**Kick-off: crop-spraying quadcopter, 30 litres**

Our customers are farm-machinery dealers. They will sell and hire this aircraft to spraying contractors, who now turn down wet fields and steep plots because a tractor can't get in. We plan 500 a year.

What it must do:

- Carry 30 litres (30 kg) of spray liquid and deliver up to 14 litres a minute. The pilot sets droplet size from the handset, without changing parts in the field.
- Weigh 37 kg ready to fly, with its battery and an empty tank.
- Hover with a full tank on 8.7 kW, and fly for 0.13 hours on a battery.
- Withstand a peak thrust of 334 N at each rotor.
- Hold its height above the crop and detect obstacles ahead.

The dealers already stock and charge one battery, and we must take it: 14 cells, 51.8 V, 28 Ah, 9.5 kg. Its body is 88 x 271 mm in plan and hangs 225 mm below a head 300 mm wide. A rib 25.4 mm wide stands 6 mm out of each end. It goes in from above, and its plug overhangs the back.

One person must be able to make the aircraft ready for transport without tools. It then has to go between the wheel arches of a pickup: 1.1 m wide, 1.0 m long and 0.9 m high at most. Tank and battery must also come out by hand, without tools.

It works in pesticide mist, dust and sun, and is hosed down every evening. Electrical equipment is to be IP65. Dealers repair in their own workshops, so a damaged arm must be exchangeable there with ordinary keys.

Works cost should stay under EUR 5,000 without the battery, with tooling written off over three years. Processes and suppliers are open.

# The design

**How much disc for 8.7 kW?**

At the target mass the aircraft takes off at 37 + 30 = 67 kg, so each rotor hovers at 67 x 9.81 / 4 = 164 N. The peak of 334 N is about twice that, which leaves thrust for control.

Power sets the propeller. With a 1,041 mm disc (0.85 m2), the ideal hover power is 164^1.5 / sqrt(2 x 1.225 x 0.85) = 1.46 kW a rotor, or 5.8 kW in all. A 762 mm propeller would make folding easier, but needs 5.8 x 1041 / 762 = 7.9 kW before any loss. That leaves 9% for blade drag, motor and controller, so it can't work. I take 1,041 mm, with folding blades.

The rotors stand 1,025 mm from the centre, so neighbours are 1,450 mm apart and their discs clear each other by 409 mm. A direct-drive outrunner gives 8.5 N m continuously and 15 N m at peak; a gearbox would only add weight and wear. Two 6002 bearings carry the 334 N, far below their static rating of about 2.8 kN. At 3,500 rpm a 0.15 kg blade with its centre of mass about 0.22 m out pulls 0.15 x 0.22 x 366² = 4.4 kN. Its 8 mm pivot is therefore held in a hub below and a yoke above: 4,400 / (2 x 50) = 44 MPa in shear.

**Four arms that fold past each other**

Open, the aircraft is about 1.58 m across without blades, so the arms must fold or come off. Removable arms would need power, signal and liquid couplings at each joint, all opened daily in pesticide. I fold them.

In one plane, the front and rear arms of a flank would collide. So I tilt each hinge pin by 21 degrees: rear arms go forward and down, then front arms back and up. A folded rotor lies 494 mm to the side of the open arm's axis, and 494 x sin 21 = 177 mm above or below the frame's mid-height. That puts 354 mm of height between the two rotors of a flank.

The tilt has a price. Peak thrust makes 334 x 0.613 = 205 N m at the hinge, and 205 x sin 21 = 73 N m of it tries to fold a front arm, which folds upward. A toggle latch would hold that, but its wear shows at the rotor about ten times enlarged. I use a hand-turned collar instead. Its M56 x 2 thread draws a 5 degree cone over the arm's root and the socket's trough-shaped tongue together, which takes up play. About five turns free it; then it slides back along the tube.

The arm is a 50 x 47 mm carbon tube. Where it leaves the root, 334 x 0.544 = 182 N m on 2,690 mm3 gives 68 MPa. The same tube in aluminium would add about 0.16 kg an arm.

**A frame round the tank**

Liquid is the largest load and it changes in flight, so the tank belongs near the rotors' centre. Hung wholly under the frame, in a well of 250 x 268 mm, 30 litres would be 448 mm deep. The frame's underside is at 476 mm, which leaves 28 mm above the ground. So the tank passes down through the frame and widens into shoulders above it, which rest on the side beams. The battery stands behind it; pumps and avionics balance that in the nose.

A carbon shell could be lighter, but its moulds and hand work don't suit the cost aim at 500 a year. I choose a rectangle of 25 x 64 mm aluminium profile, with 1.5 mm webs and 4.5 mm lands where screws go in. One die serves all four beams. Each corner is a slice of another extrusion between two 3 mm plates. At the corner the arm's moment is 334 x 0.695 = 232 N m; if the plates took it all, each would carry 232 / 0.067 = 3.5 kN. Spring pins, not screw friction, pass this on to the beams.

The landing gear is drawn 26 mm tube with rubber-covered elbows and two crossbars. The front crossbar carries the forward and downward radars, where pumps and tank don't block their view.

**Liquid and leads through a hinge**

Fixed nozzles tie droplet size to the nozzle, and a boom would have to fold too. I put a spinning-disc atomiser under each rotor, so that disc speed sets the droplets and the downwash carries them. It hangs 18 mm inboard of the rotor's axis, so that a folded rear arm clears the leg by 5 mm. Two pumps of 8 litres a minute feed them, each through a flow meter.

Each arm tube holds two 8 mm2 power leads, two thin leads and an 8 mm hose. They cross the hinge unbroken in a braided sleeve. Folding draws out up to 105 mm; a coil in the tube has 150 mm, and a shock cord pulls it back. A rubber clamp in the socket keeps the pull off the plugs. To change an arm, the workshop frees its leads and hose at their far ends, takes off the plugs and removes four M5 screws; the loom then comes out with the arm.

**What 500 a year pays for**

Sections that repeat (corner, hinge, collar, motor clamp) are extruded and then machined where they fit something or carry little. That replaces milling from solid, and costs a modest die. The tank is rotationally moulded in HDPE, because a blow mould of this size is hard to recover on 1,500 tanks. Covers, trays, arm holders and stalks are injection-moulded, with draft along the pull; cross holes are drilled, which saves slides. The leg sockets meet the frame at a compound angle, so I die-cast them. Motors' windings, controllers, pumps, atomisers, radars and blades are bought.

Assembly starts with the frame in a jig, then rails, guides, trays, pumps and landing gear. Arms are built aside with their looms threaded. Each slides into its corner, and its loom is led through a hand hole there. Tank, propellers and battery come last. The tank has a wide and a narrow rib, so it goes in one way round; spring plungers hold tank and battery.

**Check against the brief**

The larger propellers, stronger motors and blade strap asked for below aren't in the model yet, and they hold up its release.

- Payload: 30 litres at the top mark; to be confirmed on the first moulding.
- Mass: missed. My estimate with leads and hoses is 42 kg, to be weighed; the propellers and motors asked for below will add to it. The 5 kg too many are 15% of all but the battery, with no cheap cure, so I ask the buyer: must it be 37 kg?
- Hover power: missed with a full tank. At 72 kg a rotor needs 177 N and 15 x 177 / 334 = 7.9 N m, only 7% inside the motor's 8.5, on an estimated mass and before the resin's heat. At about 2,550 rpm, four need 8.4 kW at the shaft, before electrical losses. At 10 kW with losses, the propeller must grow to about 1,300 mm: 10 x 1,041 / 1,300 = 8.0 kW, which leaves 8% for the mass that this adds. It takes 7.9 x 1,300 / 1,041 = 9.9 N m and so a stronger motor. Its mass, the blades' room beside the rear cover and the hover power are then to be checked.
- Flight time: to be tested. If the full aircraft draws 10 kW with its losses, 0.13 h uses 1.3 of 1.45 kWh, a thin margin.
- Peak thrust: to be tested. I estimate 155 MPa at the hinge ears if the pin took the whole moment, against a yield of 240.
- Folded size: met as modelled, about 0.98 m wide, 0.82 m long and 0.81 m high against 1.1, 1.0 and 0.9; to be checked again with the larger propellers and motors.
- Spray rate: the pumps are rated at 16 litres a minute together; what arrives through hoses and atomisers is to be tested. Droplet control is provided; its range is to be tested.
- Height and obstacle sensing: radars fitted, to be tested.
- Battery: fit not shown yet. The 271 mm body goes between guides 272 mm apart, and the 25.4 mm rib into a 26 mm groove; the frame's tolerances must be added up and dealers' packs tried. The plug's contacts and the latch's hole in the rib are my assumption, so I ask the buyer for the pack's drawing.
- Folding, tank and battery by hand: met by layout, with no tool in any step; the effort to free a dirty collar is to be tested.
- Arm exchange: ordinary keys do for the screws. The loom passes through the frame without its plugs, so taking their contacts out and pushing them in again in a dealer's workshop is to be tested.
- IP65: met by rating for the sealed avionics, radars and camera; missed for the motors until a test proves it. They are open, so their windings and lead joints are cast in resin; how much hotter they then run is to be tested too. The potted power board, speed controllers, pumps, flow meters, float switch, atomisers, lamps, battery and its socket are to be tested. The covers only shed spray.
- Pesticide, dust and sun: open. The tank's HDPE must be a UV-stabilised grade. Oily pesticides swell EPDM, so seals and polyamide parts must be soaked in those that customers use.
- Cost: not costed. Before release it must be added up, tooling included, against EUR 5,000. Shared profiles, the rotational mould and drilled cross holes serve it.

Some weak spots stay open. A motor fuse that blew would drop the aircraft. But without one a chafed lead could start a fire, so each feed has a 150 A fuse, soldered to the power board. The speed controller draws 115 A at most, 77% of that, so the fuse should open only on a short, which stops that rotor anyway. How far heat in the fuse's closed case lowers its rating is to be worked out, and I ask the buyer whether a lost rotor calls for a parachute. Whether the fuse breaks the battery's full short-circuit current is to be tested. Stowed blades are held only by friction at their pivots; a strap for the road must be added to the model. Overtightened pinch screws could locally yield the motor clamp at its windows, so their torque must be set by test.

design.py (build123d, millimetres) builds the pieces and their assembly, and ends with product, the parts list, where each made piece names the folder of its shop programs. Its other words: bodies: what moves as one, the first standing still; joins: how the copies of a body hold; joints: a tree, each at 0 in the pose drawn; stops: copies that meet at the end of a range; cables: drawn only; order: each copy with the way it comes from, and how far; show: about six seconds of the product at work; carries: the load of its use; yearly: how many are made in a year; spec: the ratings, loads, sizes and flows of such a product; drives: what moves each axis; tools: tool points with their payload; balances: it walks, flies, swims or balances. Part 1 of 5:

FILE: design.py
"""A folding crop-spraying quadcopter with a 30 litre tank. The nose points to -x, the filler cap to -y."""

from collections import namedtuple
from functools import cache
from math import asin, cos, degrees, radians, sin, sqrt, tan

from build123d import *


Bore = namedtuple("Bore", "at way d depth kind", defaults=["through"])  # kind: through, blind, ream, tap, blind tap
PITCH = {3: 0.5, 4: 0.7, 5: 0.8, 6: 1, 10: 1, 16: 1.5}  # M10 and M16 are fine
CLEAR = {3: 3.4, 4: 4.5, 5: 5.5, 6: 6.6}
UP, DOWN, BOTH = (0, 0, 1), (0, 0, -1), (1, -1)
DRAFT, LEAD_IN = 1, 0.5
LEAN = tan(radians(DRAFT))

# Centre frame
ARM_Z, ROTOR_U = 508, 1025  # u runs along an arm from the centre of the aircraft
BEAM_W, BEAM_H, BEAM_R = 25, 64, 2
BEAM_WALL, BEAM_LAND, LAND_Z = 1.5, 4.5, 23  # the walls thicken where screws go in
FRAME_X, FRAME_Y, CROSS_X, PLATE = 287, 175, 250, 3.04
BEAM_Y, BAY_Y = FRAME_Y - BEAM_W / 2, FRAME_Y - BEAM_W
FRAME_LOW, FRAME_TOP = ARM_Z - BEAM_H / 2, ARM_Z + BEAM_H / 2
LOOM_X, CROSS_LOOM_Y = 198, (-70, 0, 70)  # ways for leads and hoses
LOOM_D, GROMMET_BORE, GROMMET_D, GROMMET_LIP = 35, 28, 41, 2.2  # grommet for a 1.5 mm wall
CORNER_U, CORNER_V, CORNER_X, CORNER_ROOM_U = 330, 42, 160, 290
CORNER_WALL, CORNER_BOSS_D, CORNER_FILLET = 2.5, 9, 1.5  # the block is a thin shell with a boss at each screw
SEAT_POCKET_U, SEAT_POCKET_V = ((296, 305), (315, 323)), (10, 29)  # pockets leave the socket's seat as three ribs between two webs
CORNER_WINDOWS, CORNER_WINDOW_R = [((166, 228), 52, 3), ((240, 283), 32, 13)], 9  # from, to, height and depth, in the wall that lies on the side beam; the loom passes the first
BEAM_SCREW_X, CROSS_SCREW_Y, SHANK_SCREW_U = (148, 222, 277), (100, 119, 138), (300, 319)
CORNER_FLANGE, FLANGE_SCREW_X, WALL_SCREW_Z = (146, 4), 153, 24.5  # the block's flange on the side beam: end, thickness
DOWEL_D, DOWEL_LENGTH, BEAM_DOWEL_X, CROSS_DOWEL_Y, CORNER_DOWEL = 5, 10, (162, 262), 109.5, (310, 20)  # spring pins take the arm's moment from block to plate to beam
LINER_T, LINER_WAY = 3, (14, 38, 3)  # keeps the leads off the side beam's sawn end
CORNER_BOSS, ANTENNA_AT, AERIAL_AT = (168, 190), (192, 195), (186, 205)
HAND_HOLE_D, LID_D, LID_T, LID_EAR_D, LID_SCREW_AT = 32, 38, 1.52, 9, (6, 23)  # each corner's room is wired through a hand hole, under a lid that carries the antenna at the front
JACK_D, JACK_PITCH, JACK_LENGTH, JACK_HOLE_D, JACK_NUT, JACK_NUT_ROOM = 6.35, 0.706, 11, 6.5, (8, 1.7), (10, 2)  # antennas and aerials screw onto SMA bulkhead jacks, 1/4-36
TRAY_SCREW_Y = (-84, -35, 35, 84)
TAIL_RAIL_Y, TAIL_RAIL_END, TAIL_SCREW_X = 128.5, 358, (294, 350)  # two rails on the rear beam carry the tail


def plan(u, v):
    """A point of a corner, u along the arm and v toward the flank."""
    return ((u - v) * cos(radians(45)), (u + v) * cos(radians(45)))


CORNER_SCREWS = [CORNER_BOSS, plan(321, 34), plan(321, -34), (277, 183)]
FOOT_SCREWS = [(BEAM_SCREW_X[0], BEAM_Y), (BEAM_SCREW_X[1], BEAM_Y), CORNER_BOSS]
CROSS_SCREWS = [(CROSS_X, y) for y in CROSS_SCREW_Y]
PLATE_SCREWS = [*CORNER_SCREWS, *[(x, BEAM_Y) for x in BEAM_SCREW_X], *CROSS_SCREWS]
CORNER_DOWELS = [plan(CORNER_DOWEL[0], s * CORNER_DOWEL[1]) for s in BOTH]
LID_SCREWS = [(ANTENNA_AT[0] + x, ANTENNA_AT[1] + y) for s in BOTH for x, y in [plan(LID_SCREW_AT[0], s * LID_SCREW_AT[1])]]
PLATE_DOWELS = [*CORNER_DOWELS, *[(x, BEAM_Y) for x in BEAM_DOWEL_X], (CROSS_X, CROSS_DOWEL_Y)]
CORNER_OUTLINE = [(FRAME_X, 190, 4), (*plan(CORNER_U, -CORNER_V), 3), (*plan(CORNER_U, CORNER_V), 3), (CORNER_X, 219, 6)]

# Arm hinge: x runs along the arm from the pin, y toward the side it folds to, z along the pin
HINGE_U, PIN_V, HINGE_ROLL, FOLD = 412, 44, 21, 137
PIN_D, PIN_LENGTH, KNUCKLE_R, KNUCKLE_W, NECK_TO, EAR_GAP, HINGE_GAP = 8, 70, 9.5, 50, 15, 52.1, 1
FIT_STOCK, EAR_LOW, KNUCKLE_LOW, BED_ARC, BED_RUN_OUT_D = 0.6, 31.5, 24, 188, 15.875  # ears, knuckle and the root's half round are extruded with stock and milled to size
BUSH_D, BUSH_LENGTH, BUSH_FLANGE_D, BUSH_FLANGE_T = 10, 9.5, 15, 1  # flanged bush 8 x 10 x 9.5
HINGE_D, HINGE_RAW_D, SOCKET_D, SHANK_D, SHANK_FIT, SOCKET_BORE = 64, 65, 62, 56, 0.04, 48
SOCKET_FLATS, CHAMBER_D, CHAMBER_X = 40, 57, (-67, -11)  # two flats in the bore take the shank's screws; from the loom's clamp to the mouth it is turned out to a thin wall
SHANK_FROM, SHANK_TO, EAR_FROM, EAR_TO = CORNER_ROOM_U - HINGE_U, CORNER_U - HINGE_U, -38, 10
TONGUE_END, TONGUE_EDGE, TONGUE_BORE, HINGE_FILLET, THROAT_D, THROAT_END = 55, -0.5, 57.1, 8.1, 50, -40
ROOT_END, ROOT_THIN_D, ROOT_THICK_FROM, ROOT_BORE, TUBE_STOP = 69, 57, 9, 50.3, 5  # the bore leaves a glue line of 0.15
TUBE_PIN_X, TUBE_PIN_D, TUBE_PIN_LENGTH = 24, 4, 5  # two spring pins clock the tube and back up its glue
CONE_FROM, CONE_ANGLE, LOCK_THREAD_D, LOCK_PITCH, LOCK_THREAD_FROM, LOCK_RELIEF = 38, 5, 56, 2, 58, (53.2, 3.15)  # M56 x 2 draws the sleeve onto a cone that locks itself
SLEEVE_FROM, SLEEVE_TO, SLEEVE_D, SLEEVE_BORE, SLEEVE_NECK, SLEEVE_NECK_D, LOCK_TRAVEL = 18, 86, 70, 64.4, 72, 50.4, 40
SLEEVE_RIBS, SLEEVE_RIB_W, SLEEVE_RIB_R, SLEEVE_RIB_TO, SLEEVE_RAW_BORE = 4, 14, 37.5, 66, 48
SLEEVE_PAD, SLEEVE_PAD_X, SLEEVE_PAD_TURN, SLEEVE_PAD_DIP, SLEEVE_FLAT, PAD_SCREW_X = (36, 12, 2), 42, 135, 25, 36.8, (-13, 0, 13)
O_RING, O_RING_X, O_RING_GROOVE = (50, 2), 78, (53.4, 2.65)  # it drags on the tube, so that the sleeve stays where it is put
TRUMPET_D, TRUMPET_RIM, TRUMPET_BORE, TRUMPET_R, TRUMPET_LENGTH = 52, 2, 20, 12, 13  # a guide in each mouth keeps the loom off the faces that close
BRAID_D, BRAID_TO, LOOM_CLAMP, LOOM_PEG_X = 18, 122, (1, 17, 12), -76  # the loom's braided sleeve, and the rubber ring that grips it behind two screws: oversize, bore, length

# Arm tube and what it carries: the origin is where the rotor's axis crosses the tube's
TUBE_D, TUBE_BORE, TUBE_FIT = 50, 47, 0.1
CLAMP_FROM, CLAMP_TO, CLAMP_R, CLAMP_NECK, DECK_Z, DECK_W, DECK_T = -52, 47, 29, 16, 38, 76, 6
CLAMP_WALL, LUG_HOLLOW, LUG_HOLLOW_Z, DECK_ARM, DECK_WINDOW_R = 3, (8, 9, 2), -34, 16, 4.5  # neck and lugs are hollow, and under the motor the deck is a rim with an arm to each screw
LUG_W, LUG_Z, LUG_X, SLIT, PINCH_X, PINCH_Z = 26, -41, (-49, 42), 2, (-33, 0, 33), -34.5
WINDOW_X, WINDOW_SIZE, HOSE_BUSH_D, HOSE_BUSH_FIT, HOSE_BUSH_BORE, HOSE_BUSH_LENGTH = 21, (28, 34, 6), 18, 0.6, 13, 38
MOTOR_SCREWS = [(a * 22, b * 33.5) for a in BOTH for b in BOTH]
ESC_X, ESC_W, ESC_Z, ESC_EAR_Z, ESC_LEAD_D, DRAIN_X, LAMP_SCREW_X = -140, 52, 32, 26, 26, -192, 42
PHASE_Y, TERMINAL_X, TERMINAL_Z, TERMINAL_BAY, ESC_NOSE, ESC_NOSE_W = (-12, 0, 12), 53.5, 42.5, ((48, 70), 10), 72, 38  # each phase has an insulated bay of its own under a cap
PHASE_D, PHASE_LUG, LUG_BARREL = 5, (8, 1, 14), (5.6, 3.6, 6)  # ring lug DIN 46234 4-6: palm, thickness, reach; its barrel: outside, bore, length
PHASE_Z = TERMINAL_Z + LUG_BARREL[0] / 2
CORD_D, CORD_PIN_X = 3, ESC_X - 25  # a shock cord, 250 long when free, 330 as fitted and 435 folded, draws the loom back with 12 to 20 N; the strap shuts its pin in
STRAP_LENGTH, STRAP_T, STRAP_TOP, STRAP_LUG, STRAP_ARCH = 66, 3.5, 24, (26.5, 34.5, 12), (34, 8, 14)
STRAP_SCREWS = [(a * 25, b * 30.5) for a in BOTH for b in BOTH]
MOUNT_W, MOUNT_FOOT, MOUNT_BOX, MOUNT_LOW, MOUNT_WALL, MOUNT_FLOOR = 32, 31, 22, -60, 3, 4
MOUNT_SCREWS, STALK_SCREWS = [(a * 26, b * 7) for a in BOTH for b in BOTH], [(a * 15, b * 10) for a in BOTH for b in BOTH]
STALK_X = -18  # so far inboard of the rotor's axis, a folded rear arm's stalk stays 5 mm clear of the leg
STALK_BLOCK, STALK_WALL, STALK_D, STALK_TIP_D, STALK_WAIST = (54, 36, 16), 3, 24, 22.4, -138
STALK_SPIGOT_D, STALK_END, STALK_PIN_Z, STALK_PIN_R = (19, 18.6), -158, -153, 14.7  # two screws pin the atomiser to the stalk's spigot
DISC_D, DISC_TOP, DISC_TEETH = 90, -203, 40

# Rotor motor, 111 x 18 stator
BELL_D, BELL_LOW, RING_TOP, RING_BORE, BELL_BORE, BELL_CEILING, BELL_EDGE, BELL_TOP = 120, 50, 71, 116, 113, 78.5, 82, 86
BELL_SLOTS, BELL_SLOT_W, BELL_SLOT_TOP = 20, 12, 76.5
BELL_RELIEFS = [(26, 41, 82), (40, 55, 80)]  # round the hub's boss the lid is thinned from below in two rings: inner radius, outer radius, top
STATOR_D, STATOR_H, STATOR_TEETH, MAGNETS, MAGNET_BORE = 111, 18, 36, 42, 112
BASE_D, BASE_T, TOWER_D, TOWER_TOP, BASE_VENTS, BASE_VENT, BASE_VENT_R = 112, 6, 40, 72, 20, (8.5, 10, 3.2), 49
PILOT_D, PILOT_FIT, PILOT_H = 38, 0.1, 2  # centres the base on the clamp's deck
BASE_NOTCH = (26, 45)  # the phase leads pass under the rotor here: width, inner end
BEARING_BORE, BEARING_D, BEARING_W, BEARING_RACE_D, BEARING_Z = 15, 32, 9, 20.4, (42, 60)  # bearing 6002, sealed on both sides, clearance C3
HOUSING_D, JOURNAL_D = BEARING_D - 0.01, BEARING_BORE + 0.005  # K6 and k5
SHAFT_SEAT_D, SHAFT_HEAD_D, SHAFT_HEAD_T, SHAFT_END = 20, 26, 3, 42.5
END_WASHER, BEARING_PRELOAD = (17, 6.4, 3), 0.03  # through a hardened washer DIN 6340, the shaft's end screw clamps both inner rings on a spacer that is so much shorter than the outer one
BORE_GROOVE, BORE_CLIP = (33.7, 1.3), (1.2, 5.4, 3.2, 2.5, 6.6)  # DIN 472 groove; ring: thickness, lug, back, plier hole, gap

# Propeller, 41 inch
PROP_D, PIVOT_Y, PIVOT_LENGTH, HUB_T, HUB_D, HUB_END_R, HUB_SCREW_R, YOKE_T = 1041, 36, 25, 15, 54, 16, 21, 6.35
PIVOT_SHIM, DISC_SPRING, DISC_SPRING_FITTED = (14, 8.05, 0.5), (16, 8.2, 0.9), 1  # two disc springs in series, each 1.25 high when free, press a blade's washers with 970 N; the shim is chosen to suit
PIVOT_WEB, PIVOT_THREAD_WAY, PIVOT_NUT_SLOT = 2.6, 6.2, (16, 10.2)  # the shoulder seats in the hub, at 3 N m, and carries the blade's 4.5 kN in hub and yoke; a slot holds the lock nut
HUB_TOP, BLADE_ROOT_T, BLADE_ROOT_D, BLADE_WASHER = BELL_TOP + HUB_T, 9, 33, (32, 8.4, 1.5)
BLADE_Z, YOKE_Z = HUB_TOP + BLADE_WASHER[2] + BLADE_ROOT_T / 2, HUB_TOP + 2 * BLADE_WASHER[2] + BLADE_ROOT_T
SPRINGS_Z = YOKE_Z + YOKE_T + PIVOT_SHIM[2] + DISC_SPRING_FITTED  # where the two rims meet
PIVOT_SEAT_Z = SPRINGS_Z + DISC_SPRING_FITTED - PIVOT_LENGTH
HUB_SCREWS = [(HUB_SCREW_R * cos(radians(a)), HUB_SCREW_R * sin(radians(a))) for a in range(45, 360, 90)]
BLADE_ROWS = [  # span from the pivot, chord, twist, thickness, sweep, rise
    (8, 27, 0, 8, 0, 0), (40, 34, 5, 8.5, 1, 0), (78, 58, 15, 9, 7, -1), (125, 78, 20, 8.5, 12, -4), (185, 78, 17, 7.2, 11, -5),
    (260, 66, 14, 5.6, 8, -5), (340, 53, 11, 4.3, 6, -5), (410, 41, 9, 3.2, 5, -5), (455, 30, 8, 2.4, 6, -6), (PROP_D / 2 - PIVOT_Y, 16, 8, 1.6, 10, -6)]
BLADE_SWING = 143

# Arm holders
HOLDER_X, HOLDER_T, HOLDER_WEB, HOLDER_RIB, HOLDER_BASE = 122, 16, 3, 3, (34, 62, 3.5)
HOLDER_SCREWS = [(a * 12.5, b * WALL_SCREW_Z) for a in BOTH for b in BOTH]
FORK_AT, FORK_R, FORK_CORNER, FORK_WALL, FORK_PRONG, FORK_TURN = (161.2, 124.4), 32.4, 24, 9, 21, 15  # about the folded arm's axis
FORK_PAD, FORK_PAD_X = (16, 8), 9.5  # the folded arm squeezes past two solid rubber domes, which close below its diameter

# Landing gear: each side lies in a plane that leans in by GEAR_SPLAY
SKID_Y, GEAR_SPLAY, LEG_RAKE, LEG_D, LEG_WALL = 300, 16.5, 28, 26, 1.9
BOOT_D, BOOT_STRAIGHT, ELBOW_X, ELBOW_R, ELBOW_TURN = 42, 22, 325, 64, 90 + LEG_RAKE
CORE_D, CORE_WALL, CORE_STUB, CORE_SCREW = 22, 2.5, 50, 18  # bent core of the elbow
SKID_X, COLLAR_X, COLLAR_D, COLLAR_BORE, COLLAR_W = ELBOW_X - BOOT_STRAIGHT, 261, 35, 25, 24
FOOT_T, FOOT_D, FOOT_DEPTH, FOOT_STOP, FOOT_BOLT, FOOT_BORE = 4, 33, 54, 14, 36, LEG_D + 0.06  # the leg is bonded in with retaining compound
BAR_D, BAR_WALL, BAR_DOWN, BAR_EYE = 18, 1.5, 178, 23
LEG_CLAMP_D, LEG_CLAMP_W, LEG_CLAMP_EAR, TANG_T = 33, 24, 4.5, 6
BAR_END_D, TANG_D, TANG_NOSE, TANG_NECK, BAR_END_LENGTH, BAR_END_STOP = 23, 14, 6, 13, 38, 18
RADAR_TILT, RADAR_SIZE, RADAR_AT, BRACKET_W, BRACKET_T, SHELF_Z, SHELF_X, BRACKET_PINCH_X = 20, (72, 78, 17), (-29, -16), 50, 3, -24, 56, 18
RADAR_SCREWS, ALTIMETER_SCREWS = [(x, b * 17) for x in (-7, -26) for b in BOTH], [(42, b * 17) for b in BOTH]

# Tank: each facet is a point and its outward direction, mirrored to the other side
TANK_WALL, TANK_R, TANK_BLEND, TANK_PARTING = 3.4, 12, 3, -18
TANK_FRONT, TANK_BACK, TANK_Y, TANK_TOP, WELL_FRONT, WELL_BACK, WELL_Y, TANK_LOW, SUMP_LOW = -167, 125, 200, 667, -163, 87, 134, 263, 232
NECK_AT, NECK_TILT, NECK_D, NECK_H, NECK_PITCH, MOUTH_D, STUB_D, STUB_H = (TANK_PARTING, -176, 678), 33, 112, 26, 5, 92, 110, 3
NECK_BORE, NECK_SPIGOT = 86, (MOUTH_D - 0.4, 3)
NECK_THREAD_TO, NECK_PILOT_D, NECK_BEAD = 19, 105, (48, 49.5, 1)  # the cap is off in three turns, and seals on a bead
VENT_Y, VENT_D, VENT_H, TICK_X, TICK_Z, OUTLET_Z, DRAIN_PLUG_X, PORT_D = 101, 44, 13, -120, (568, 586, 604, 622, 640, 661), 249, -88, 14
SHOULDER_Z, SHOULDER_SLOPE, TICK_SIZE, HAND_HOLD = 632, 0.7, (14, 1.587, 0.8), (24, 150, 634)  # the ticks mark 20 to 30 litres; a hold at each end: reach, width, floor
OUTLET_PORT_D, SUCTION_D, COCK_BORE, COCK_X, COCK_D = 16, 16, 12, -14, 20  # hose 16 x 13: 2 m/s at 16 litres a minute
CAP_D, CAP_WALL, CAP_GRIP, CAP_RING, GASKET_D, GASKET_T, GASKET_SQUEEZE = 135, 3, (94, 18, 15), (26.5, 28), 107.5, 3, 0.3
CAP_MOUTH = (113, 3)  # the thread starts behind a counterbore that clears the tank's stub
TANK_LATCH_Z, TANK_LATCH_D, TANK_LATCH_PIN_D, TANK_LATCH_TRAVEL, TANK_LATCH_STANDS = 452, 16, 8, 8, 20  # an index plunger in the right guide holds the tank down
TANK_LUG_W, TANK_LUG_T, TANK_LUG_Z, TANK_LUG_HOLE_D = 20, 7, (-22, -10, 12), 10  # foot and top of the ramp, and upper end, from the hole

# Battery, 14 cells, 28 Ah, and the guides of both bays
BATTERY_X, BATTERY_SIZE, BATTERY_LOW, BATTERY_SEAT, BATTERY_TOP = 186, (88, 271), 360, 574, 627
BATTERY_RIB, BATTERY_TAPER, FINGER_WELL = (25.4, 6), (5, 30), (52, 130, 28)  # the pack and its ribs narrow toward their lower ends
GUIDE_W, GUIDE_DEPTH, GROOVE_W, KEY_GROOVE_W, GROOVE_DEPTH, GUIDE_SCREW_Z, GUIDE_FLARE = 36, 14, 26, 20, 9, 25, (3, 12)
LATCH_Z, LATCH_D, LATCH_PIN_D, LATCH_TRAVEL, LATCH_STANDS = 560, 10, 5, 5, 8.9  # an index plunger in the left guide snaps into the pack's rib
PLUG_X, PLUG_SIZE, PLUG_Z, PLUG_SCREW_Y = 259, (42, 96), 597, 57

# Covers and the trays under them
COVER_WALL, COVER_R, RIDGE_BLEND, COVER_Y, RIM_Z, SEAL_T, NOTCH_Z = 2.5, 9, 12, 173, 498, 1.5, 548
NOSE_Y, NOSE_X, FRONT_X, FRONT_BACK_X, REAR_FRONT_X, TAIL_X = 56, -399, -397, -171, 234, 388
TRAY_LOW, TRAY_SLOPE, TRAY_Y = FRAME_LOW - PLATE - COVER_WALL, 23, BAY_Y - 5
TRAY_FLOOR, LUG_T, LUG_SPAN, COVER_SCREW_Z, HATCH_SCREW_Y = TRAY_LOW + COVER_WALL, 5, 5.5, 505, 14
HATCH_SIZE, HATCH_T, SERVICE_D = (88, 74, 14), 2, 24
RISER_AT = (-204, 30)  # hoses and leads rise into the front bay
BOARD_X, BOARD_SIZE, BOARD_R, BOARD_T, BOARD_Z, BOARD_SCREWS = 322, (72, 200), 4, 2, 481, [(a * 28, b * 60) for a in BOTH for b in BOTH]
POT_GAP, POT_LOW, POT_TOP, BOARD_BOSS_D = 1.5, 478, 487, 6.8  # the board is potted by itself, and unscrews from the tray
TRAY_RIB_X, TRAY_RIB, TRAY_DRAIN = 40, (2, 12), (112, 4)  # a rib before and one behind the board span from rail to rail

# Pump module and camera
PUMP_PLATE_T, PUMP_PLATE_Z, PUMP_PLATE_X, PUMP_PLATE_Y, PUMP_SKIRT, BEND_R = 2.28, 458, (-356, -228), 130, 14, 2.5
PUMP_APRON, APRON_SCREW_Z = (254, 20), -10
RAIL_Y, RAIL_T, RAIL_END, RAIL_TIP, HANGER_X = 35, 7.94, -350, 15, (-342, -286)  # two rails on the front beam carry the nose and the pumps
PUMP_HANGERS = [(x, b * RAIL_Y) for x in HANGER_X for b in BOTH]
DAMPER, DAMPER_WAIST, DAMPER_SLEEVE, HANGER_WASHER = (14, 15), 10, (6, 4.2), (12, 4.3, 1)  # the washers are wider than the plate's holes
PUMP_AT, PUMP_SCREWS = (-286, 95), [(a * 44, b * 22) for a in BOTH for b in BOTH]
METER_AT, MANIFOLD_X, SUCTION_Z, DELIVERY_Z = (-256, 30), -312, 398, 430
CAMERA_Z, CAMERA_TAB, CAMERA_SCREW_Y = 430, (32, 40), 9
CAMERA_X = PUMP_PLATE_X[0] - BEND_R - PUMP_PLATE_T

# Avionics: the flight controller stands on the front beam, the others on the tray; size and place
CONTROLLER_PLATE, UNIT_W, PAD_T, SOCKET_H = (50, 128, 5), 56, 2, 5
AVIONICS = {  # length, height, and the place that it stands on
    "Flight controller": (46, 18, (-CROSS_X, 0, FRAME_TOP + PLATE)), "Power module": (42, 16, (-343, 0, TRAY_FLOOR)), "Spray driver": (42, 16, (-294, CROSS_LOOM_Y[0], TRAY_FLOOR)),
    "Bus hub": (42, 14, (-294, 0, TRAY_FLOOR)), "Radio": (42, 17, (-294, CROSS_LOOM_Y[2], TRAY_FLOOR))}
SOCKETS = [(x, y) for x in (11, -11) for y in (-22, -11, 0, 11, 22)]


# ---------------------------------------------------------------- helpers

def outline(points):
    """A sketch through (x, y) or (x, y, corner radius)."""
    turn = sum(a[0] * b[1] - b[0] * a[1] for a, b in zip(points, [*points[1:], points[0]]))
    with BuildSketch() as shape:
        Polygon(*[p[:2] for p in points[::1 if turn > 0 else -1]], align=None)
        for x, y, radius in (p for p in points if len(p) > 2):
            fillet(shape.vertices().sort_by_distance((x, y, 0))[0], radius)
    return shape.sketch


def turn_z(profile, mode=Mode.ADD):
    """Revolves (radius, z) about the z axis."""
    revolve(Plane.XZ * outline(profile), Axis.Z, mode=mode)


def turn_x(profile, mode=Mode.ADD):
    """Revolves (radius, x) about the x axis."""
    revolve(outline([(p[1], p[0], *p[2:]) for p in profile]), Axis.X, mode=mode)


def rod(at, way, d, length, mode=Mode.ADD):
    add(Solid.make_cylinder(d / 2, length, Plane(at, z_dir=way)), mode=mode)


def slab(x, y, z, radius=0, about=Axis.Z, mode=Mode.ADD):
    """A box between two values of x, y and z, its edges along one axis rounded."""
    box = Solid.make_box(x[1] - x[0], y[1] - y[0], z[1] - z[0], Plane((x[0], y[0], z[0])))
    add(box.fillet(radius, box.edges().filter_by(about)) if radius else box, mode=mode)


def span(size, middle=0):
    return (middle - size / 2, middle + size / 2)


def drill(bores):
    """Cuts holes; a blind one ends in the drill's point, three pitches under its thread."""
    cutters = []
    for at, way, d, depth, kind in bores:
        steps = [(0, -0.5), (d / 2, -0.5), (d / 2, depth)]
        if kind == "blind tap":
            d, floor = d - PITCH[d], depth + 3 * PITCH[d]
            steps += [(d / 2, depth), (d / 2, floor)]
        steps.append((0, steps[-1][1] + (0.3 * d if "blind" in kind else 0)))
        section = Face(Wire.make_polygon([(r, 0, z) for r, z in steps]))
        cutters.append(Plane(at, z_dir=way) * Solid.revolve(section, 360, Axis.Z))
    add(cutters, mode=Mode.SUBTRACT)


def faceted(facets, inset, radius):
    """A block trimmed by facets and their mirror images in y, each moved in by inset, with all edges rounded."""
    with BuildPart() as block:
        Box(2000, 2000, 2000)
        for (x, y, z), (a, b, c) in facets:
            for side in BOTH if b else (1,):
                out = Vector(a, side * b, c).normalized()
                split(bisect_by=Plane(Vector(x, side * y, z) - out * inset, z_dir=out), keep=Keep.BOTTOM)
        fillet(block.edges(), radius - inset)
    return block.part


# ---------------------------------------------------------------- centre frame

def walls(at, way):
    """The two opposite walls of a beam, as (place, direction) of a hole from outside."""
    return [(Vector(at) - Vector(way) * s * (BEAM_H if way == DOWN else BEAM_W) / 2, Vector(way) * s) for s in BOTH]


SIDE_BEAM_HOLES = [
    *[Bore(*wall, 4, BEAM_LAND + 0.5, "tap") for x in BEAM_SCREW_X for s in BOTH for wall in walls((s * x, 0, 0), DOWN)],
    *[Bore((s * HOLDER_X + x, BEAM_W / 2, z), (0, -1, 0), 4, BEAM_LAND + 0.5, "tap") for s in BOTH for x, z in HOLDER_SCREWS],
    *[Bore((s * FLANGE_SCREW_X, BEAM_W / 2, b * WALL_SCREW_Z), (0, -1, 0), 4, BEAM_LAND + 0.5, "tap") for s in BOTH for b in BOTH],
    *[Bore(*wall, DOWEL_D, BEAM_LAND + 1) for x in BEAM_DOWEL_X for s in BOTH for wall in walls((s * x, 0, 0), DOWN)],
    *[Bore((x, -BEAM_W / 2, s * GUIDE_SCREW_Z), (0, 1, 0), 4, BEAM_LAND + 0.5, "tap") for x in (TANK_PARTING, BATTERY_X) for s in BOTH]]
SIDE_BEAM_WAYS = [Bore((-LOOM_X, BEAM_W / 2, 0), (0, -1, 0), LOOM_D, BEAM_W + 1), Bore((LOOM_X, BEAM_W / 2, 0), (0, -1, 0), LOOM_D, BEAM_WALL + 1)]
CROSS_BEAM_HOLES = [
    *[Bore(*wall, 4, BEAM_LAND + 0.5, "tap") for x in CROSS_SCREW_Y for s in BOTH for wall in walls((s * x, 0, 0), DOWN)],
    *[Bore(*wall, DOWEL_D, BEAM_LAND + 1) for s in BOTH for wall in walls((s * CROSS_DOWEL_Y, 0, 0), DOWN)],
    *[Bore((s * PLUG_SCREW_Y, 0, BEAM_H / 2), DOWN, 4, BEAM_LAND + 0.5, "tap") for s in BOTH],
    *[Bore((x, 0, -BEAM_H / 2), UP, 4, BEAM_LAND + 0.5, "tap") for x in TRAY_SCREW_Y]]
CROSS_BEAM_WAYS = [
    *[Bore((x, BEAM_W / 2, 0), (0, -1, 0), LOOM_D, BEAM_W + 1) for x in CROSS_LOOM_Y],
    *[Bore((s * RAIL_Y, BEAM_W / 2, b * WALL_SCREW_Z), (0, -1, 0), CLEAR[4], BEAM_W + 1) for s in BOTH for b in BOTH]]
REAR_BEAM_HOLES = [*CROSS_BEAM_HOLES, *[Bore((s * TAIL_RAIL_Y, BEAM_W / 2, b * WALL_SCREW_Z), (0, -1, 0), CLEAR[4], BEAM_W + 1) for s in BOTH for b in BOTH]]


def beam_hollow():
    quarter = [(BEAM_W / 2 - BEAM_WALL, LAND_Z - 2), (BEAM_W / 2 - BEAM_LAND, LAND_Z), (BEAM_W / 2 - BEAM_LAND, BEAM_H / 2 - BEAM_LAND)]
    return [(a * y, b * z) for a, b in ((1, 1), (-1, 1), (-1, -1), (1, -1)) for y, z in quarter[::a * b]]


def beam_section():
    with BuildSketch() as section:
        RectangleRounded(BEAM_W, BEAM_H, BEAM_R)
        add(outline(beam_hollow()), mode=Mode.SUBTRACT)
    return section.sketch


def beam(half_length, holes):
    with BuildPart() as part:
        extrude(Plane.YZ * beam_section(), half_length, both=True)
        drill(holes)
    return part.part


def make_side_beam():
    return beam(FRAME_X, SIDE_BEAM_HOLES + SIDE_BEAM_WAYS)


def make_cross_beam():
    return beam(BAY_Y, CROSS_BEAM_HOLES + CROSS_BEAM_WAYS)


def make_rear_beam():
    """It has no ways through it, and so screens the power board's bay from the battery's well."""
    return beam(BAY_Y, REAR_BEAM_HOLES)


def liner_outline():
    return [(1.02 * y, z) for y, z in beam_hollow()]


def make_beam_liner():
    with BuildPart() as part:
        with BuildSketch():
            add(outline(liner_outline()))
            RectangleRounded(*LINER_WAY, mode=Mode.SUBTRACT)
        extrude(amount=LINER_T)
    return part.part


CORNER_HOLES = [
    *[Bore((*at, s * BEAM_H / 2), (0, 0, -s), 4, 11, "blind tap") for at in CORNER_SCREWS for s in BOTH],
    *[Bore((*plan(u, 0), s * BEAM_H / 2), (0, 0, -s), CLEAR[5], 6) for u in SHANK_SCREW_U for s in BOTH],
    *[Bore((*at, s * BEAM_H / 2), (0, 0, -s), DOWEL_D, DOWEL_LENGTH - PLATE + 0.5, "blind") for at in CORNER_DOWELS for s in BOTH],
    *[Bore((FLANGE_SCREW_X, FRAME_Y + CORNER_FLANGE[1], s * WALL_SCREW_Z), (0, -1, 0), CLEAR[4], CORNER_FLANGE[1] + 1) for s in BOTH]]
CORNER_SEAT = Bore((*plan(CORNER_U, 0), 0), (-1, -1, 0), SHANK_D, CORNER_U - CORNER_ROOM_U + 1)


def corner_rooms():
    """What the shell leaves free beside the seat and the bosses; the loom runs through the larger room."""
    web, (inner, *at_seat, outer) = SEAT_POCKET_V[1] + CORNER_WALL, CORNER_SCREWS
    rib = [(CORNER_ROOM_U, -2 * CORNER_V), (CORNER_ROOM_U + CORNER_WALL, -2 * CORNER_V), (CORNER_ROOM_U + CORNER_WALL, -web)]
    with BuildSketch() as rooms:
        add(outline([(CORNER_X, FRAME_Y), (FRAME_X, FRAME_Y), *[corner[:2] for corner in CORNER_OUTLINE]]))
        offset(amount=-CORNER_WALL, kind=Kind.INTERSECTION)
        add(outline([*[plan(*at) for at in (*rib, (CORNER_U, -web), (CORNER_U, web))], (*plan(CORNER_ROOM_U, web), CORNER_FILLET)]), mode=Mode.SUBTRACT)
        SlotCenterPoint((CORNER_X, inner[1]), inner, CORNER_BOSS_D, mode=Mode.SUBTRACT)
        with Locations(Location(outer, -90), *[Location(at, 45) for at in at_seat]), Locations((CORNER_BOSS_D / 2, CORNER_BOSS_D / 2)):
            RectangleRounded(2 * CORNER_BOSS_D, 2 * CORNER_BOSS_D, 2 * CORNER_FILLET, mode=Mode.SUBTRACT)
        offset(amount=-CORNER_FILLET)
        offset(amount=CORNER_FILLET)
    return rooms.sketch


def corner_section():
    end, face = CORNER_FLANGE[0], FRAME_Y + CORNER_FLANGE[1]
    with BuildSketch() as section:
        add(outline([(end, FRAME_Y, 0.5), (FRAME_X, FRAME_Y, 1), *CORNER_OUTLINE, (CORNER_X, face, 1.5), (end, face, 1)]))
        add(corner_rooms(), mode=Mode.SUBTRACT)
        for (u0, u1), (v0, v1) in [(us, [s * v for v in SEAT_POCKET_V]) for us in SEAT_POCKET_U for s in BOTH]:
            add(outline([(*plan(u, v), CORNER_FILLET) for u, v in ((u0, v0), (u1, v0), (u1, v1), (u0, v1))]), mode=Mode.SUBTRACT)
    return section.sketch


def make_corner_block():
    with BuildPart() as part:
        extrude(corner_section(), BEAM_H / 2, both=True)
        for x, height, depth in CORNER_WINDOWS:
            slab(x, (FRAME_Y, FRAME_Y + depth), span(height), CORNER_WINDOW_R, Axis.Y, Mode.SUBTRACT)
        drill([CORNER_SEAT, *CORNER_HOLES])
        chamfer(part.edges().filter_by(GeomType.CIRCLE).filter_by(lambda edge: (edge.arc_center - Vector(CORNER_SEAT.at)).length < 0.01), LEAD_IN)
    return part.part


PLATE_HOLES = [Bore((*at, PLATE / 2), DOWN, DOWEL_D, PLATE + 1) for at in PLATE_DOWELS]
LID_THREADS = [Bore((*at, PLATE / 2), DOWN, 3, PLATE + 1, "tap") for at in LID_SCREWS]
HAND_HOLE, AERIAL_PORT = (ANTENNA_AT, HAND_HOLE_D), (AERIAL_AT, JACK_HOLE_D)


def corner_plate_blank(port_at, port_d):
    with BuildSketch() as blank:
        add(outline([(BEAM_SCREW_X[0] - 7, BAY_Y, 3), (CROSS_X - BEAM_W / 2, BAY_Y, 3), (CROSS_X - BEAM_W / 2, CROSS_SCREW_Y[0] - 8, 4), (CROSS_X + BEAM_W / 2, CROSS_SCREW_Y[0] - 8, 4),
                     (FRAME_X, BAY_Y, 6), *CORNER_OUTLINE, (CORNER_X, FRAME_Y, 2), (BEAM_SCREW_X[0] - 7, FRAME_Y, 3)]))
        with Locations(PLATE_SCREWS):
            Circle(CLEAR[4] / 2, mode=Mode.SUBTRACT)
        with Locations([plan(u, 0) for u in SHANK_SCREW_U]):
            Circle(CLEAR[5] / 2, mode=Mode.SUBTRACT)
        with Locations(port_at):
            Circle(port_d / 2, mode=Mode.SUBTRACT)
    return blank.sketch


def corner_plate(port, holes):
    with BuildPart() as part:
        extrude(corner_plate_blank(*port), PLATE / 2, both=True)
        drill(holes)
    return part.part


def make_corner_plate():
    return corner_plate(HAND_HOLE, PLATE_HOLES + LID_THREADS)


def make_aerial_plate():
    """It lies under a corner; at the rear its port drains the room."""
    return corner_plate(AERIAL_PORT, PLATE_HOLES)


def lid_blank(port_d=0):
    with BuildSketch() as blank:
        for at in LID_SCREWS:
            SlotCenterPoint((Vector(at) + Vector(ANTENNA_AT)) / 2, at, LID_EAR_D)
        with Locations(ANTENNA_AT):
            Circle(LID_D / 2)
            if port_d:
                Circle(port_d / 2, mode=Mode.SUBTRACT)
        with Locations(LID_SCREWS):
            Circle(CLEAR[3] / 2, mode=Mode.SUBTRACT)
    return blank.sketch


def make_corner_lid():
    with BuildPart() as part:
        extrude(lid_blank(), LID_T / 2, both=True)
    return part.part


def make_antenna_plate():
    with BuildPart() as part:
        extrude(lid_blank(JACK_HOLE_D), LID_T / 2, both=True)
    return part.part


def guide_section(groove_w=GROOVE_W):
    half, groove = GUIDE_W / 2, groove_w / 2
    return outline([(-half, 0, 1), (-half, -GUIDE_DEPTH, 1.5), (-groove, -GUIDE_DEPTH, 1.5), (-groove, GROOVE_DEPTH - GUIDE_DEPTH, 1), (groove, GROOVE_DEPTH - GUIDE_DEPTH, 1),
                    (groove, -GUIDE_DEPTH, 1.5), (half, -GUIDE_DEPTH, 1.5), (half, 0, 1)])


GUIDE_HOLES = [Bore((0, 0, s * GUIDE_SCREW_Z), (0, -1, 0), CLEAR[4], GUIDE_DEPTH - GROOVE_DEPTH + 1) for s in BOTH]
GUIDE_LOW, TANK_GUIDE_LOW, TANK_GUIDE_TOP, BATTERY_GUIDE_TOP = -31, TANK_LATCH_Z - TANK_LATCH_D - ARM_Z, 30, BATTERY_SEAT - ARM_Z
LATCH_HOLE, TANK_LATCH_HOLE = [Bore((0, 0, z - ARM_Z), (0, -1, 0), d, GUIDE_DEPTH - GROOVE_DEPTH + 1, "tap") for z, d in ((LATCH_Z, LATCH_D), (TANK_LATCH_Z, TANK_LATCH_D))]


def guide(top, groove_w=GROOVE_W, low=GUIDE_LOW):
    with BuildPart() as part:
        extrude(Plane.XY.offset(low) * guide_section(groove_w), top - low)
        drill(GUIDE_HOLES)
    return part.part


def make_battery_guide():
    """The mouth of its groove is flared."""
    wider, deep = GUIDE_FLARE
    mouth = [(s * (GROOVE_W / 2 + x), BATTERY_GUIDE_TOP - z) for s in BOTH for x, z in ((wider, 0), (-wider, 2 * deep))[::s]]
    with BuildPart() as part:
        add(guide(BATTERY_GUIDE_TOP))
        extrude(Plane.XZ.offset(GUIDE_DEPTH - GROOVE_DEPTH + 1) * outline(mouth), GROOVE_DEPTH, mode=Mode.SUBTRACT)
    return part.part


def make_latch_guide():
    with BuildPart() as part:
        add(make_battery_guide())
        drill([LATCH_HOLE])
    return part.part


def make_tank_guide():
    """It reaches below the beam, and carries the tank's latch there."""
    with BuildPart() as part:
        add(guide(TANK_GUIDE_TOP, low=TANK_GUIDE_LOW))
        drill([TANK_LATCH_HOLE])
    return part.part


def make_key_guide():
    """Its groove takes only the tank's narrow rib, so the tank goes in one way round."""
    return guide(TANK_GUIDE_TOP, KEY_GROOVE_W)


FORK = Location(FORK_AT, FORK_TURN)
HOLDER_HOLES = [Bore((x, HOLDER_BASE[2], z), (0, -1, 0), CLEAR[4], HOLDER_BASE[2] + 1) for x, z in HOLDER_SCREWS]

def holder_blank():
    """A ribbed web that ends in a fork; x is its thickness, y points away from the beam."""
    width, height, thick = HOLDER_BASE
    outer = FORK_R + FORK_WALL
    prong = [(FORK_PRONG, outer, 4), (FORK_PRONG, FORK_R, 1.5), (-TUBE_D / 2, FORK_R, FORK_CORNER)]
    fork = [(-6, -outer, 30), *[(x, -y, r) for x, y, r in prong], *prong[::-1], (-11, outer, 30)]
    shape = outline([(0.8, 0.8 - height / 2), *[(*tuple((FORK * Pos(x, y)).position)[:2], r) for x, y, r in fork], (0.8, height / 2 - 4)])
    with BuildSketch() as pockets:
        add(shape)
        offset(amount=-HOLDER_RIB, kind=Kind.INTERSECTION)
        with Locations(Location((thick, 0), 42)):
            Rectangle(400, HOLDER_RIB, mode=Mode.SUBTRACT)
            with Locations([(x, 0) for x in (34, 66, 98, 130)]):
                Rectangle(HOLDER_RIB, 200, mode=Mode.SUBTRACT)
    with BuildPart() as part:
        extrude(Plane.YZ * shape, HOLDER_T / 2, taper=DRAFT)
        extrude(Plane.YZ * outline([(0, -height / 2, 1), (thick, -height / 2, 1), (thick, height / 2, 1), (0, height / 2, 1)]), width / 2, taper=DRAFT / 2)
        for pocket in pockets.faces().filter_by(lambda face: face.area > 60):
            extrude(Plane.YZ.offset(HOLDER_WEB / 2) * pocket, HOLDER_T / 2, taper=-DRAFT, mode=Mode.SUBTRACT)
        mirror(about=Plane.YZ)
    return part.part


def make_arm_holder():
    with BuildPart() as part:
        add(holder_blank())
        drill(HOLDER_HOLES)
    return part.part


# ---------------------------------------------------------------- arm hinge and lock

def round_x(angle):
    """The direction square to the arm that lies so far from y toward z."""
    return Vector(0, cos(radians(angle)), sin(radians(angle)))


def cone_r(x):
    """The radius of the cone that tongue and root form together."""
    return HINGE_D / 2 - (x - CONE_FROM) * tan(radians(CONE_ANGLE))


PIN_TOP = PIN_V + KNUCKLE_R + 0.5
SWING_R = PIN_TOP + 12
SOCKET_HOLES = [Bore(Vector(u - HINGE_U, 0, 0) + round_x(a) * SHANK_D / 2, -round_x(a), 5, 9, "tap") for u in SHANK_SCREW_U for s in BOTH for a in (90 + s * HINGE_ROLL, 270 + s * HINGE_ROLL)]
PEG_HOLES = [Bore((LOOM_PEG_X, s * SOCKET_D / 2, 0), (0, -s, 0), 4, 8, "tap") for s in BOTH]
SOCKET_PIN = Bore((0, PIN_V, PIN_LENGTH / 2), DOWN, PIN_D, PIN_LENGTH, "ream")
SOCKET_SHANK = [(SHANK_D / 2 - 1, SHANK_FROM), ((SHANK_D - SHANK_FIT) / 2, SHANK_FROM + 1), ((SHANK_D - SHANK_FIT) / 2, SHANK_TO), (SOCKET_D / 2, SHANK_TO), (SOCKET_D / 2, EAR_FROM), (SWING_R, EAR_FROM)]
SOCKET_TONGUE = [(cone_r(TONGUE_END) - 0.5, TONGUE_END), (cone_r(TONGUE_END - 0.5), TONGUE_END - 0.5), (HINGE_D / 2, CONE_FROM), (HINGE_D / 2, EAR_TO), (SWING_R, EAR_TO)]
SOCKET_TROUGH = [(TONGUE_BORE / 2 + 0.3, TONGUE_END), (TONGUE_BORE / 2, TONGUE_END - 0.3), (TONGUE_BORE / 2, -HINGE_GAP), (TRUMPET_D / 2, -HINGE_GAP),
                 (TRUMPET_D / 2, -HINGE_GAP - TRUMPET_RIM), (THROAT_D / 2, -HINGE_GAP - TRUMPET_RIM), (THROAT_D / 2, THROAT_END)]
CHAMBER_RAMP = (CHAMBER_D - SOCKET_FLATS) / 2
SOCKET_CHAMBER = [(SOCKET_FLATS / 2, CHAMBER_X[0] - CHAMBER_RAMP), *[(CHAMBER_D / 2, x) for x in CHAMBER_X], (SOCKET_FLATS / 2, CHAMBER_X[1] + CHAMBER_RAMP)]


def socket_hollow(over=0):
    with BuildSketch() as hollow:
        Circle((SOCKET_BORE + over) / 2)
        Rectangle(HINGE_D, SOCKET_FLATS + over, mode=Mode.INTERSECT)
    return hollow.sketch


def socket_section():
    inside, outside = EAR_GAP / 2 - FIT_STOCK, PIN_LENGTH / 2 + FIT_STOCK
    with BuildSketch() as section:
        Circle(HINGE_RAW_D / 2)
        for s in BOTH:
            add(outline([(0, s * inside), (PIN_TOP, s * inside, 0.5), (PIN_TOP, s * outside, 0.5), (14, s * outside, 8), (0, s * HINGE_D / 2)]))
        with Locations((SOCKET_D / 2, 0)):
            Rectangle(4, 2 * inside, align=(Align.MIN, Align.CENTER), mode=Mode.SUBTRACT)
        add(socket_hollow(), mode=Mode.SUBTRACT)
    return section.sketch


def socket_side():
    """The socket seen along its pin: body, ear and tongue."""
    with BuildSketch() as side:
        add(outline([(SHANK_FROM - 1, -40), (TONGUE_END + 1, -40), (TONGUE_END + 1, TONGUE_EDGE), (-HINGE_GAP, TONGUE_EDGE, HINGE_FILLET), (-HINGE_GAP, PIN_V),
                     (-KNUCKLE_R * sin(radians(28)), PIN_V + KNUCKLE_R * cos(radians(28))), (EAR_FROM - 3, HINGE_RAW_D / 2 + 0.5), (SHANK_FROM - 1, HINGE_RAW_D / 2 + 0.5)]))
        with Locations((0, PIN_V)):
            Circle(KNUCKLE_R)
        fillet(side.vertices().sort_by_distance((-HINGE_GAP, PIN_V - KNUCKLE_R, 0))[0], HINGE_FILLET)
    return side.sketch


def pin_mouths(half, d, lead_in):
    """Chamfers both ends of the pin's hole."""
    for s in BOTH:
        add(Solid.make_cone(d / 2 + lead_in, d / 2, lead_in, Plane((0, PIN_V, s * half), z_dir=(0, 0, -s))), mode=Mode.SUBTRACT)


def make_hinge_socket():
    """Its shank sits in the corner; the tongue is a trough for the arm's root, and the lock sleeve clamps the two together."""
    with BuildPart() as part:
        extrude(Plane.YZ.offset(SHANK_FROM) * socket_section(), TONGUE_END - SHANK_FROM)
        turn_x([*SOCKET_SHANK, (SWING_R, SHANK_FROM)], Mode.SUBTRACT)
        turn_x([*SOCKET_TONGUE, (SWING_R, TONGUE_END)], Mode.SUBTRACT)
        turn_x(SOCKET_CHAMBER, Mode.SUBTRACT)
        turn_x([*SOCKET_TROUGH, (0, THROAT_END), (0, TONGUE_END)], Mode.SUBTRACT)
        slab((EAR_FROM, EAR_TO), (EAR_LOW, SWING_R), span(EAR_GAP), mode=Mode.SUBTRACT)
        extrude(socket_side(), PIN_LENGTH / 2, both=True, mode=Mode.INTERSECT)
        drill([SOCKET_PIN, *SOCKET_HOLES, *PEG_HOLES])
        pin_mouths(PIN_LENGTH / 2, PIN_D, LEAD_IN)
    return part.part


ROOT_FROM, ROOT_TOP, BUSH_LEAD_IN = -KNUCKLE_R - 0.5, HINGE_RAW_D / 2 + 0.5, 1
ROOT_OUTSIDE = [(LOCK_THREAD_D / 2 - 1.2, ROOT_END), (LOCK_THREAD_D / 2, ROOT_END - 1.2), (LOCK_THREAD_D / 2, TONGUE_END), (cone_r(TONGUE_END), TONGUE_END), (HINGE_D / 2, CONE_FROM),
                (HINGE_D / 2, NECK_TO + 2), (HINGE_D / 2 + 2, NECK_TO), (SWING_R, NECK_TO)]
ROOT_INSIDE = [(ROOT_BORE / 2 + LEAD_IN, ROOT_END), (ROOT_BORE / 2, ROOT_END - LEAD_IN), (ROOT_BORE / 2, TUBE_STOP), (TUBE_BORE / 2, TUBE_STOP)]
ROOT_MOUTH = [(TRUMPET_D / 2, ROOT_FROM), (TRUMPET_D / 2, HINGE_GAP + TRUMPET_RIM), (TUBE_BORE / 2, HINGE_GAP + TRUMPET_RIM)]
ROOT_PIN = Bore((0, PIN_V, KNUCKLE_W / 2), DOWN, BUSH_D, KNUCKLE_W, "ream")
ROOT_HOLES = [Bore(Vector(TUBE_PIN_X, 0, 0) + round_x(a) * HINGE_D / 2, -round_x(a), TUBE_PIN_D, 9) for s in BOTH for a in (s * HINGE_ROLL, 180 + s * HINGE_ROLL)]  # one pair takes the pins, the other the glue


def root_section():
    flank = KNUCKLE_W / 2 + FIT_STOCK
    with BuildSketch() as section:
        Circle(HINGE_RAW_D / 2)
        with Locations((ROOT_THICK_FROM, 0)):
            Rectangle(80, 80, align=(Align.MAX, Align.CENTER), mode=Mode.SUBTRACT)
        Circle(ROOT_THIN_D / 2 + FIT_STOCK)
        add(outline([(ROOT_THICK_FROM, -flank), (PIN_TOP, -flank, 0.5), (PIN_TOP, flank, 0.5), (ROOT_THICK_FROM, flank)]))
        Circle(TUBE_BORE / 2, mode=Mode.SUBTRACT)
    return section.sketch


def root_side():
    """The root seen along its pin: tube and knuckle."""
    with BuildSketch() as side:
        add(outline([(HINGE_GAP, -40), (ROOT_END + 1, -40), (ROOT_END + 1, ROOT_TOP), (NECK_TO + 2.3, ROOT_TOP), (KNUCKLE_R * cos(radians(30)), PIN_V + KNUCKLE_R * sin(radians(30))), (HINGE_GAP, PIN_V)]))
        with Locations((0, PIN_V)):
            Circle(KNUCKLE_R)
        fillet(side.vertices().sort_by_distance((HINGE_GAP, PIN_V - KNUCKLE_R, 0))[0], HINGE_FILLET)
    return side.sketch


def make_arm_root():
    """Its half round beds in the socket's trough, and its knuckle runs between the ears."""
    floor, relief_to = LOCK_RELIEF[0] / 2, TONGUE_END + LOCK_RELIEF[1]
    with BuildPart() as part:
        extrude(Plane.YZ.offset(ROOT_FROM) * root_section(), ROOT_END - ROOT_FROM)
        turn_x([*ROOT_OUTSIDE, (SWING_R, ROOT_END)], Mode.SUBTRACT)
        turn_x([(floor, TONGUE_END), (SWING_R, TONGUE_END), (SWING_R, relief_to), (floor, relief_to)], Mode.SUBTRACT)
        turn_x([*ROOT_INSIDE[:3], (0, TUBE_STOP), (0, ROOT_END)], Mode.SUBTRACT)
        turn_x([*ROOT_MOUTH, (0, ROOT_MOUTH[-1][1]), (0, ROOT_FROM)], Mode.SUBTRACT)
        with BuildSketch(Plane.YZ):
            SlotArc(Edge.make_circle((ROOT_THIN_D + BED_RUN_OUT_D) / 2, start_angle=180 - BED_ARC / 2, end_angle=180 + BED_ARC / 2), BED_RUN_OUT_D)
        extrude(amount=TONGUE_END, mode=Mode.SUBTRACT)
        for s in BOTH:
            slab((ROOT_FROM, CONE_FROM), (KNUCKLE_LOW, SWING_R), sorted((s * KNUCKLE_W / 2, s * HINGE_D / 2)), mode=Mode.SUBTRACT)
        extrude(root_side(), 40, both=True, mode=Mode.INTERSECT)
        drill([ROOT_PIN, *ROOT_HOLES])
        pin_mouths(KNUCKLE_W / 2, BUSH_D, BUSH_LEAD_IN)
    return part.part


SLEEVE_MOUTH = [(SLEEVE_D / 2 - 0.5, SLEEVE_FROM), (SLEEVE_RIB_R + 1, SLEEVE_FROM + 4)]
SLEEVE_NOSE = [(27.5, SLEEVE_TO), (28.5, SLEEVE_TO - 1), (29.5, SLEEVE_NECK + 4), (SLEEVE_D / 2 - 1, SLEEVE_RIB_TO), (SLEEVE_RIB_R + 1, SLEEVE_RIB_TO - 4.5)]
SLEEVE_CONE = [(SLEEVE_BORE / 2 + 1, SLEEVE_FROM), (SLEEVE_BORE / 2, SLEEVE_FROM + 1), (SLEEVE_BORE / 2, CONE_FROM - (SLEEVE_BORE - HINGE_D) / 2 / tan(radians(CONE_ANGLE))), (cone_r(LOCK_THREAD_FROM), LOCK_THREAD_FROM)]
PAD_FACE = Rot(SLEEVE_PAD_TURN - 90, 0, 0) * Pos(SLEEVE_PAD_X, 0, SLEEVE_FLAT)
PAD_THREADS = [Bore((PAD_FACE * Pos(x, 0)).position, -round_x(SLEEVE_PAD_TURN), 3, 7, "tap") for x in PAD_SCREW_X]


def sleeve_section():
    with BuildSketch() as section:
        with PolarLocations(0, SLEEVE_RIBS // 2, 45, 180):
            Rectangle(3 * SLEEVE_RIB_R, SLEEVE_RIB_W)
        Circle(SLEEVE_RIB_R, mode=Mode.INTERSECT)
        with PolarLocations(SLEEVE_FLAT, 1, SLEEVE_PAD_TURN):
            Rectangle(2, 2 * SLEEVE_RIB_W, align=(Align.MIN, Align.CENTER), mode=Mode.SUBTRACT)
        Circle(SLEEVE_D / 2)
        Circle(SLEEVE_RAW_BORE / 2, mode=Mode.SUBTRACT)
    return section.sketch


def make_lock_sleeve():
    """A nut with ribs for the hand: its cone clamps the root into the tongue, and five turns free it."""
    floor, groove_to = O_RING_GROOVE[0] / 2, O_RING_X + O_RING_GROOVE[1]
    with BuildPart() as part:
        extrude(Plane.YZ.offset(SLEEVE_FROM) * sleeve_section(), SLEEVE_TO - SLEEVE_FROM)
        for end in (SLEEVE_MOUTH, SLEEVE_NOSE):
            turn_x([*end, (end[-1][0], end[0][1])], Mode.SUBTRACT)
        turn_x([(0, SLEEVE_FROM), *SLEEVE_CONE, (LOCK_THREAD_D / 2, LOCK_THREAD_FROM), (LOCK_THREAD_D / 2, SLEEVE_NECK), (SLEEVE_NECK_D / 2, SLEEVE_NECK), (SLEEVE_NECK_D / 2, SLEEVE_TO), (0, SLEEVE_TO)], Mode.SUBTRACT)
        turn_x([(0, O_RING_X), (floor, O_RING_X), (floor, groove_to), (0, groove_to)], Mode.SUBTRACT)
        drill(PAD_THREADS)
    return part.part


def sleeve_pad_blank():
    with BuildSketch() as blank:
        RectangleRounded(*SLEEVE_PAD[:2], 3)
        with Locations([(x, 0) for x in PAD_SCREW_X]):
            Circle(CLEAR[3] / 2, mode=Mode.SUBTRACT)
    return blank.sketch


def make_sleeve_pad():
    """The thumb's pad on one rib."""
    with BuildPart() as part:
        extrude(sleeve_pad_blank(), SLEEVE_PAD[2])
    return part.part


TRUMPET_WAY = [(TRUMPET_D / 2 - 0.1, 0), (TRUMPET_BORE / 2 + 0.4, 0, TRUMPET_R), (TRUMPET_BORE / 2, -TRUMPET_LENGTH)]


def make_loom_guide():
    """A trumpet, bonded in by its rim; the loom bends over it and slides through it."""
    (rim, _), (mouth, _, _), (throat, end) = TRUMPET_WAY
    with BuildPart() as part:
        turn_z([*TRUMPET_WAY, (throat + TRUMPET_RIM, end), (mouth + TRUMPET_RIM, -TRUMPET_RIM, TRUMPET_R - TRUMPET_RIM), (rim - 0.05, -TRUMPET_RIM)])
    return part.part


def loom_clamp_section():
    over, bore, _ = LOOM_CLAMP
    with BuildSketch() as section:
        add(socket_hollow(over))
        Circle(bore / 2, mode=Mode.SUBTRACT)
    return section.sketch


def make_loom_clamp():
    """Squeezed by the socket's bore, it grips the sleeved loom, so that no pull reaches the plugs."""
    with BuildPart() as part:
        extrude(loom_clamp_section(), LOOM_CLAMP[2])
    return part.part


def make_loom_cord():
    """A noose round the end of the loom's sleeve, and an eye round the pin in the tube."""
    noose_r, noose_x = (BRAID_D + CORD_D) / 2, HINGE_U + BRAID_TO - ROTOR_U - CORD_D
    knot, eye = Vector(noose_x, 0, 0) + round_x(-20) * noose_r, Vector(CORD_PIN_X - CORD_D, 0, 0)
    with BuildPart() as part:
        rod(knot, eye - knot, 0.8 * CORD_D, (eye - knot).length)
        with Locations((noose_x, 0, 0)):
            Torus(noose_r, CORD_D / 2, rotation=(0, 90, 0))
        with Locations((CORD_PIN_X, 0, 0)):
            Torus(CORD_D, CORD_D / 2, rotation=(90, 0, 0))
    return part.part


# ---------------------------------------------------------------- arm tube, motor clamp and controller

def make_arm_tube():
    with BuildPart() as part:
        with BuildSketch(Plane.YZ.offset(CLAMP_TO)):
            Circle(TUBE_D / 2)
            Circle(TUBE_BORE / 2, mode=Mode.SUBTRACT)
        extrude(amount=HINGE_U + TUBE_STOP - ROTOR_U - CLAMP_TO)
        chamfer(part.edges().filter_by(GeomType.CIRCLE).group_by(SortBy.RADIUS)[-1], LEAD_IN)
        drill([Bore((ESC_X, 0, TUBE_D / 2), DOWN, ESC_LEAD_D, 10), Bore((STALK_X, 0, -TUBE_D / 2), UP, HOSE_BUSH_D, 10),
               *[Bore((x, TUBE_D / 2, 0), (0, -1, 0), d, TUBE_D + 1) for x, d in ((HINGE_U + TUBE_PIN_X - ROTOR_U, TUBE_PIN_D), (DRAIN_X, 8), (CORD_PIN_X, CORD_D), (LAMP_SCREW_X, CLEAR[3]))]])
    return part.part


CLAMP_HOLES = [
    *[Bore((*at, DECK_Z), DOWN, CLEAR[4], DECK_T + 1) for at in MOTOR_SCREWS],
    *[Bore((x, -LUG_W / 2, PINCH_Z), (0, 1, 0), CLEAR[4], LUG_W / 2) for x in PINCH_X],
    *[Bore((x, LUG_W / 2, PINCH_Z), (0, -1, 0), 4, LUG_W / 2, "tap") for x in PINCH_X],
    *[Bore((LAMP_SCREW_X, s * CLAMP_R, 0), (0, -s, 0), CLEAR[3], 5) for s in BOTH],
    *[Bore((STALK_X + x, y, LUG_Z), UP, 3, 8, "blind tap") for x, y in MOUNT_SCREWS]]
CLAMP_WAY, CLAMP_PILOT = Bore((STALK_X, 0, LUG_Z), UP, HOSE_BUSH_D, 22), Bore((0, 0, DECK_Z), DOWN, PILOT_D, 3.5)
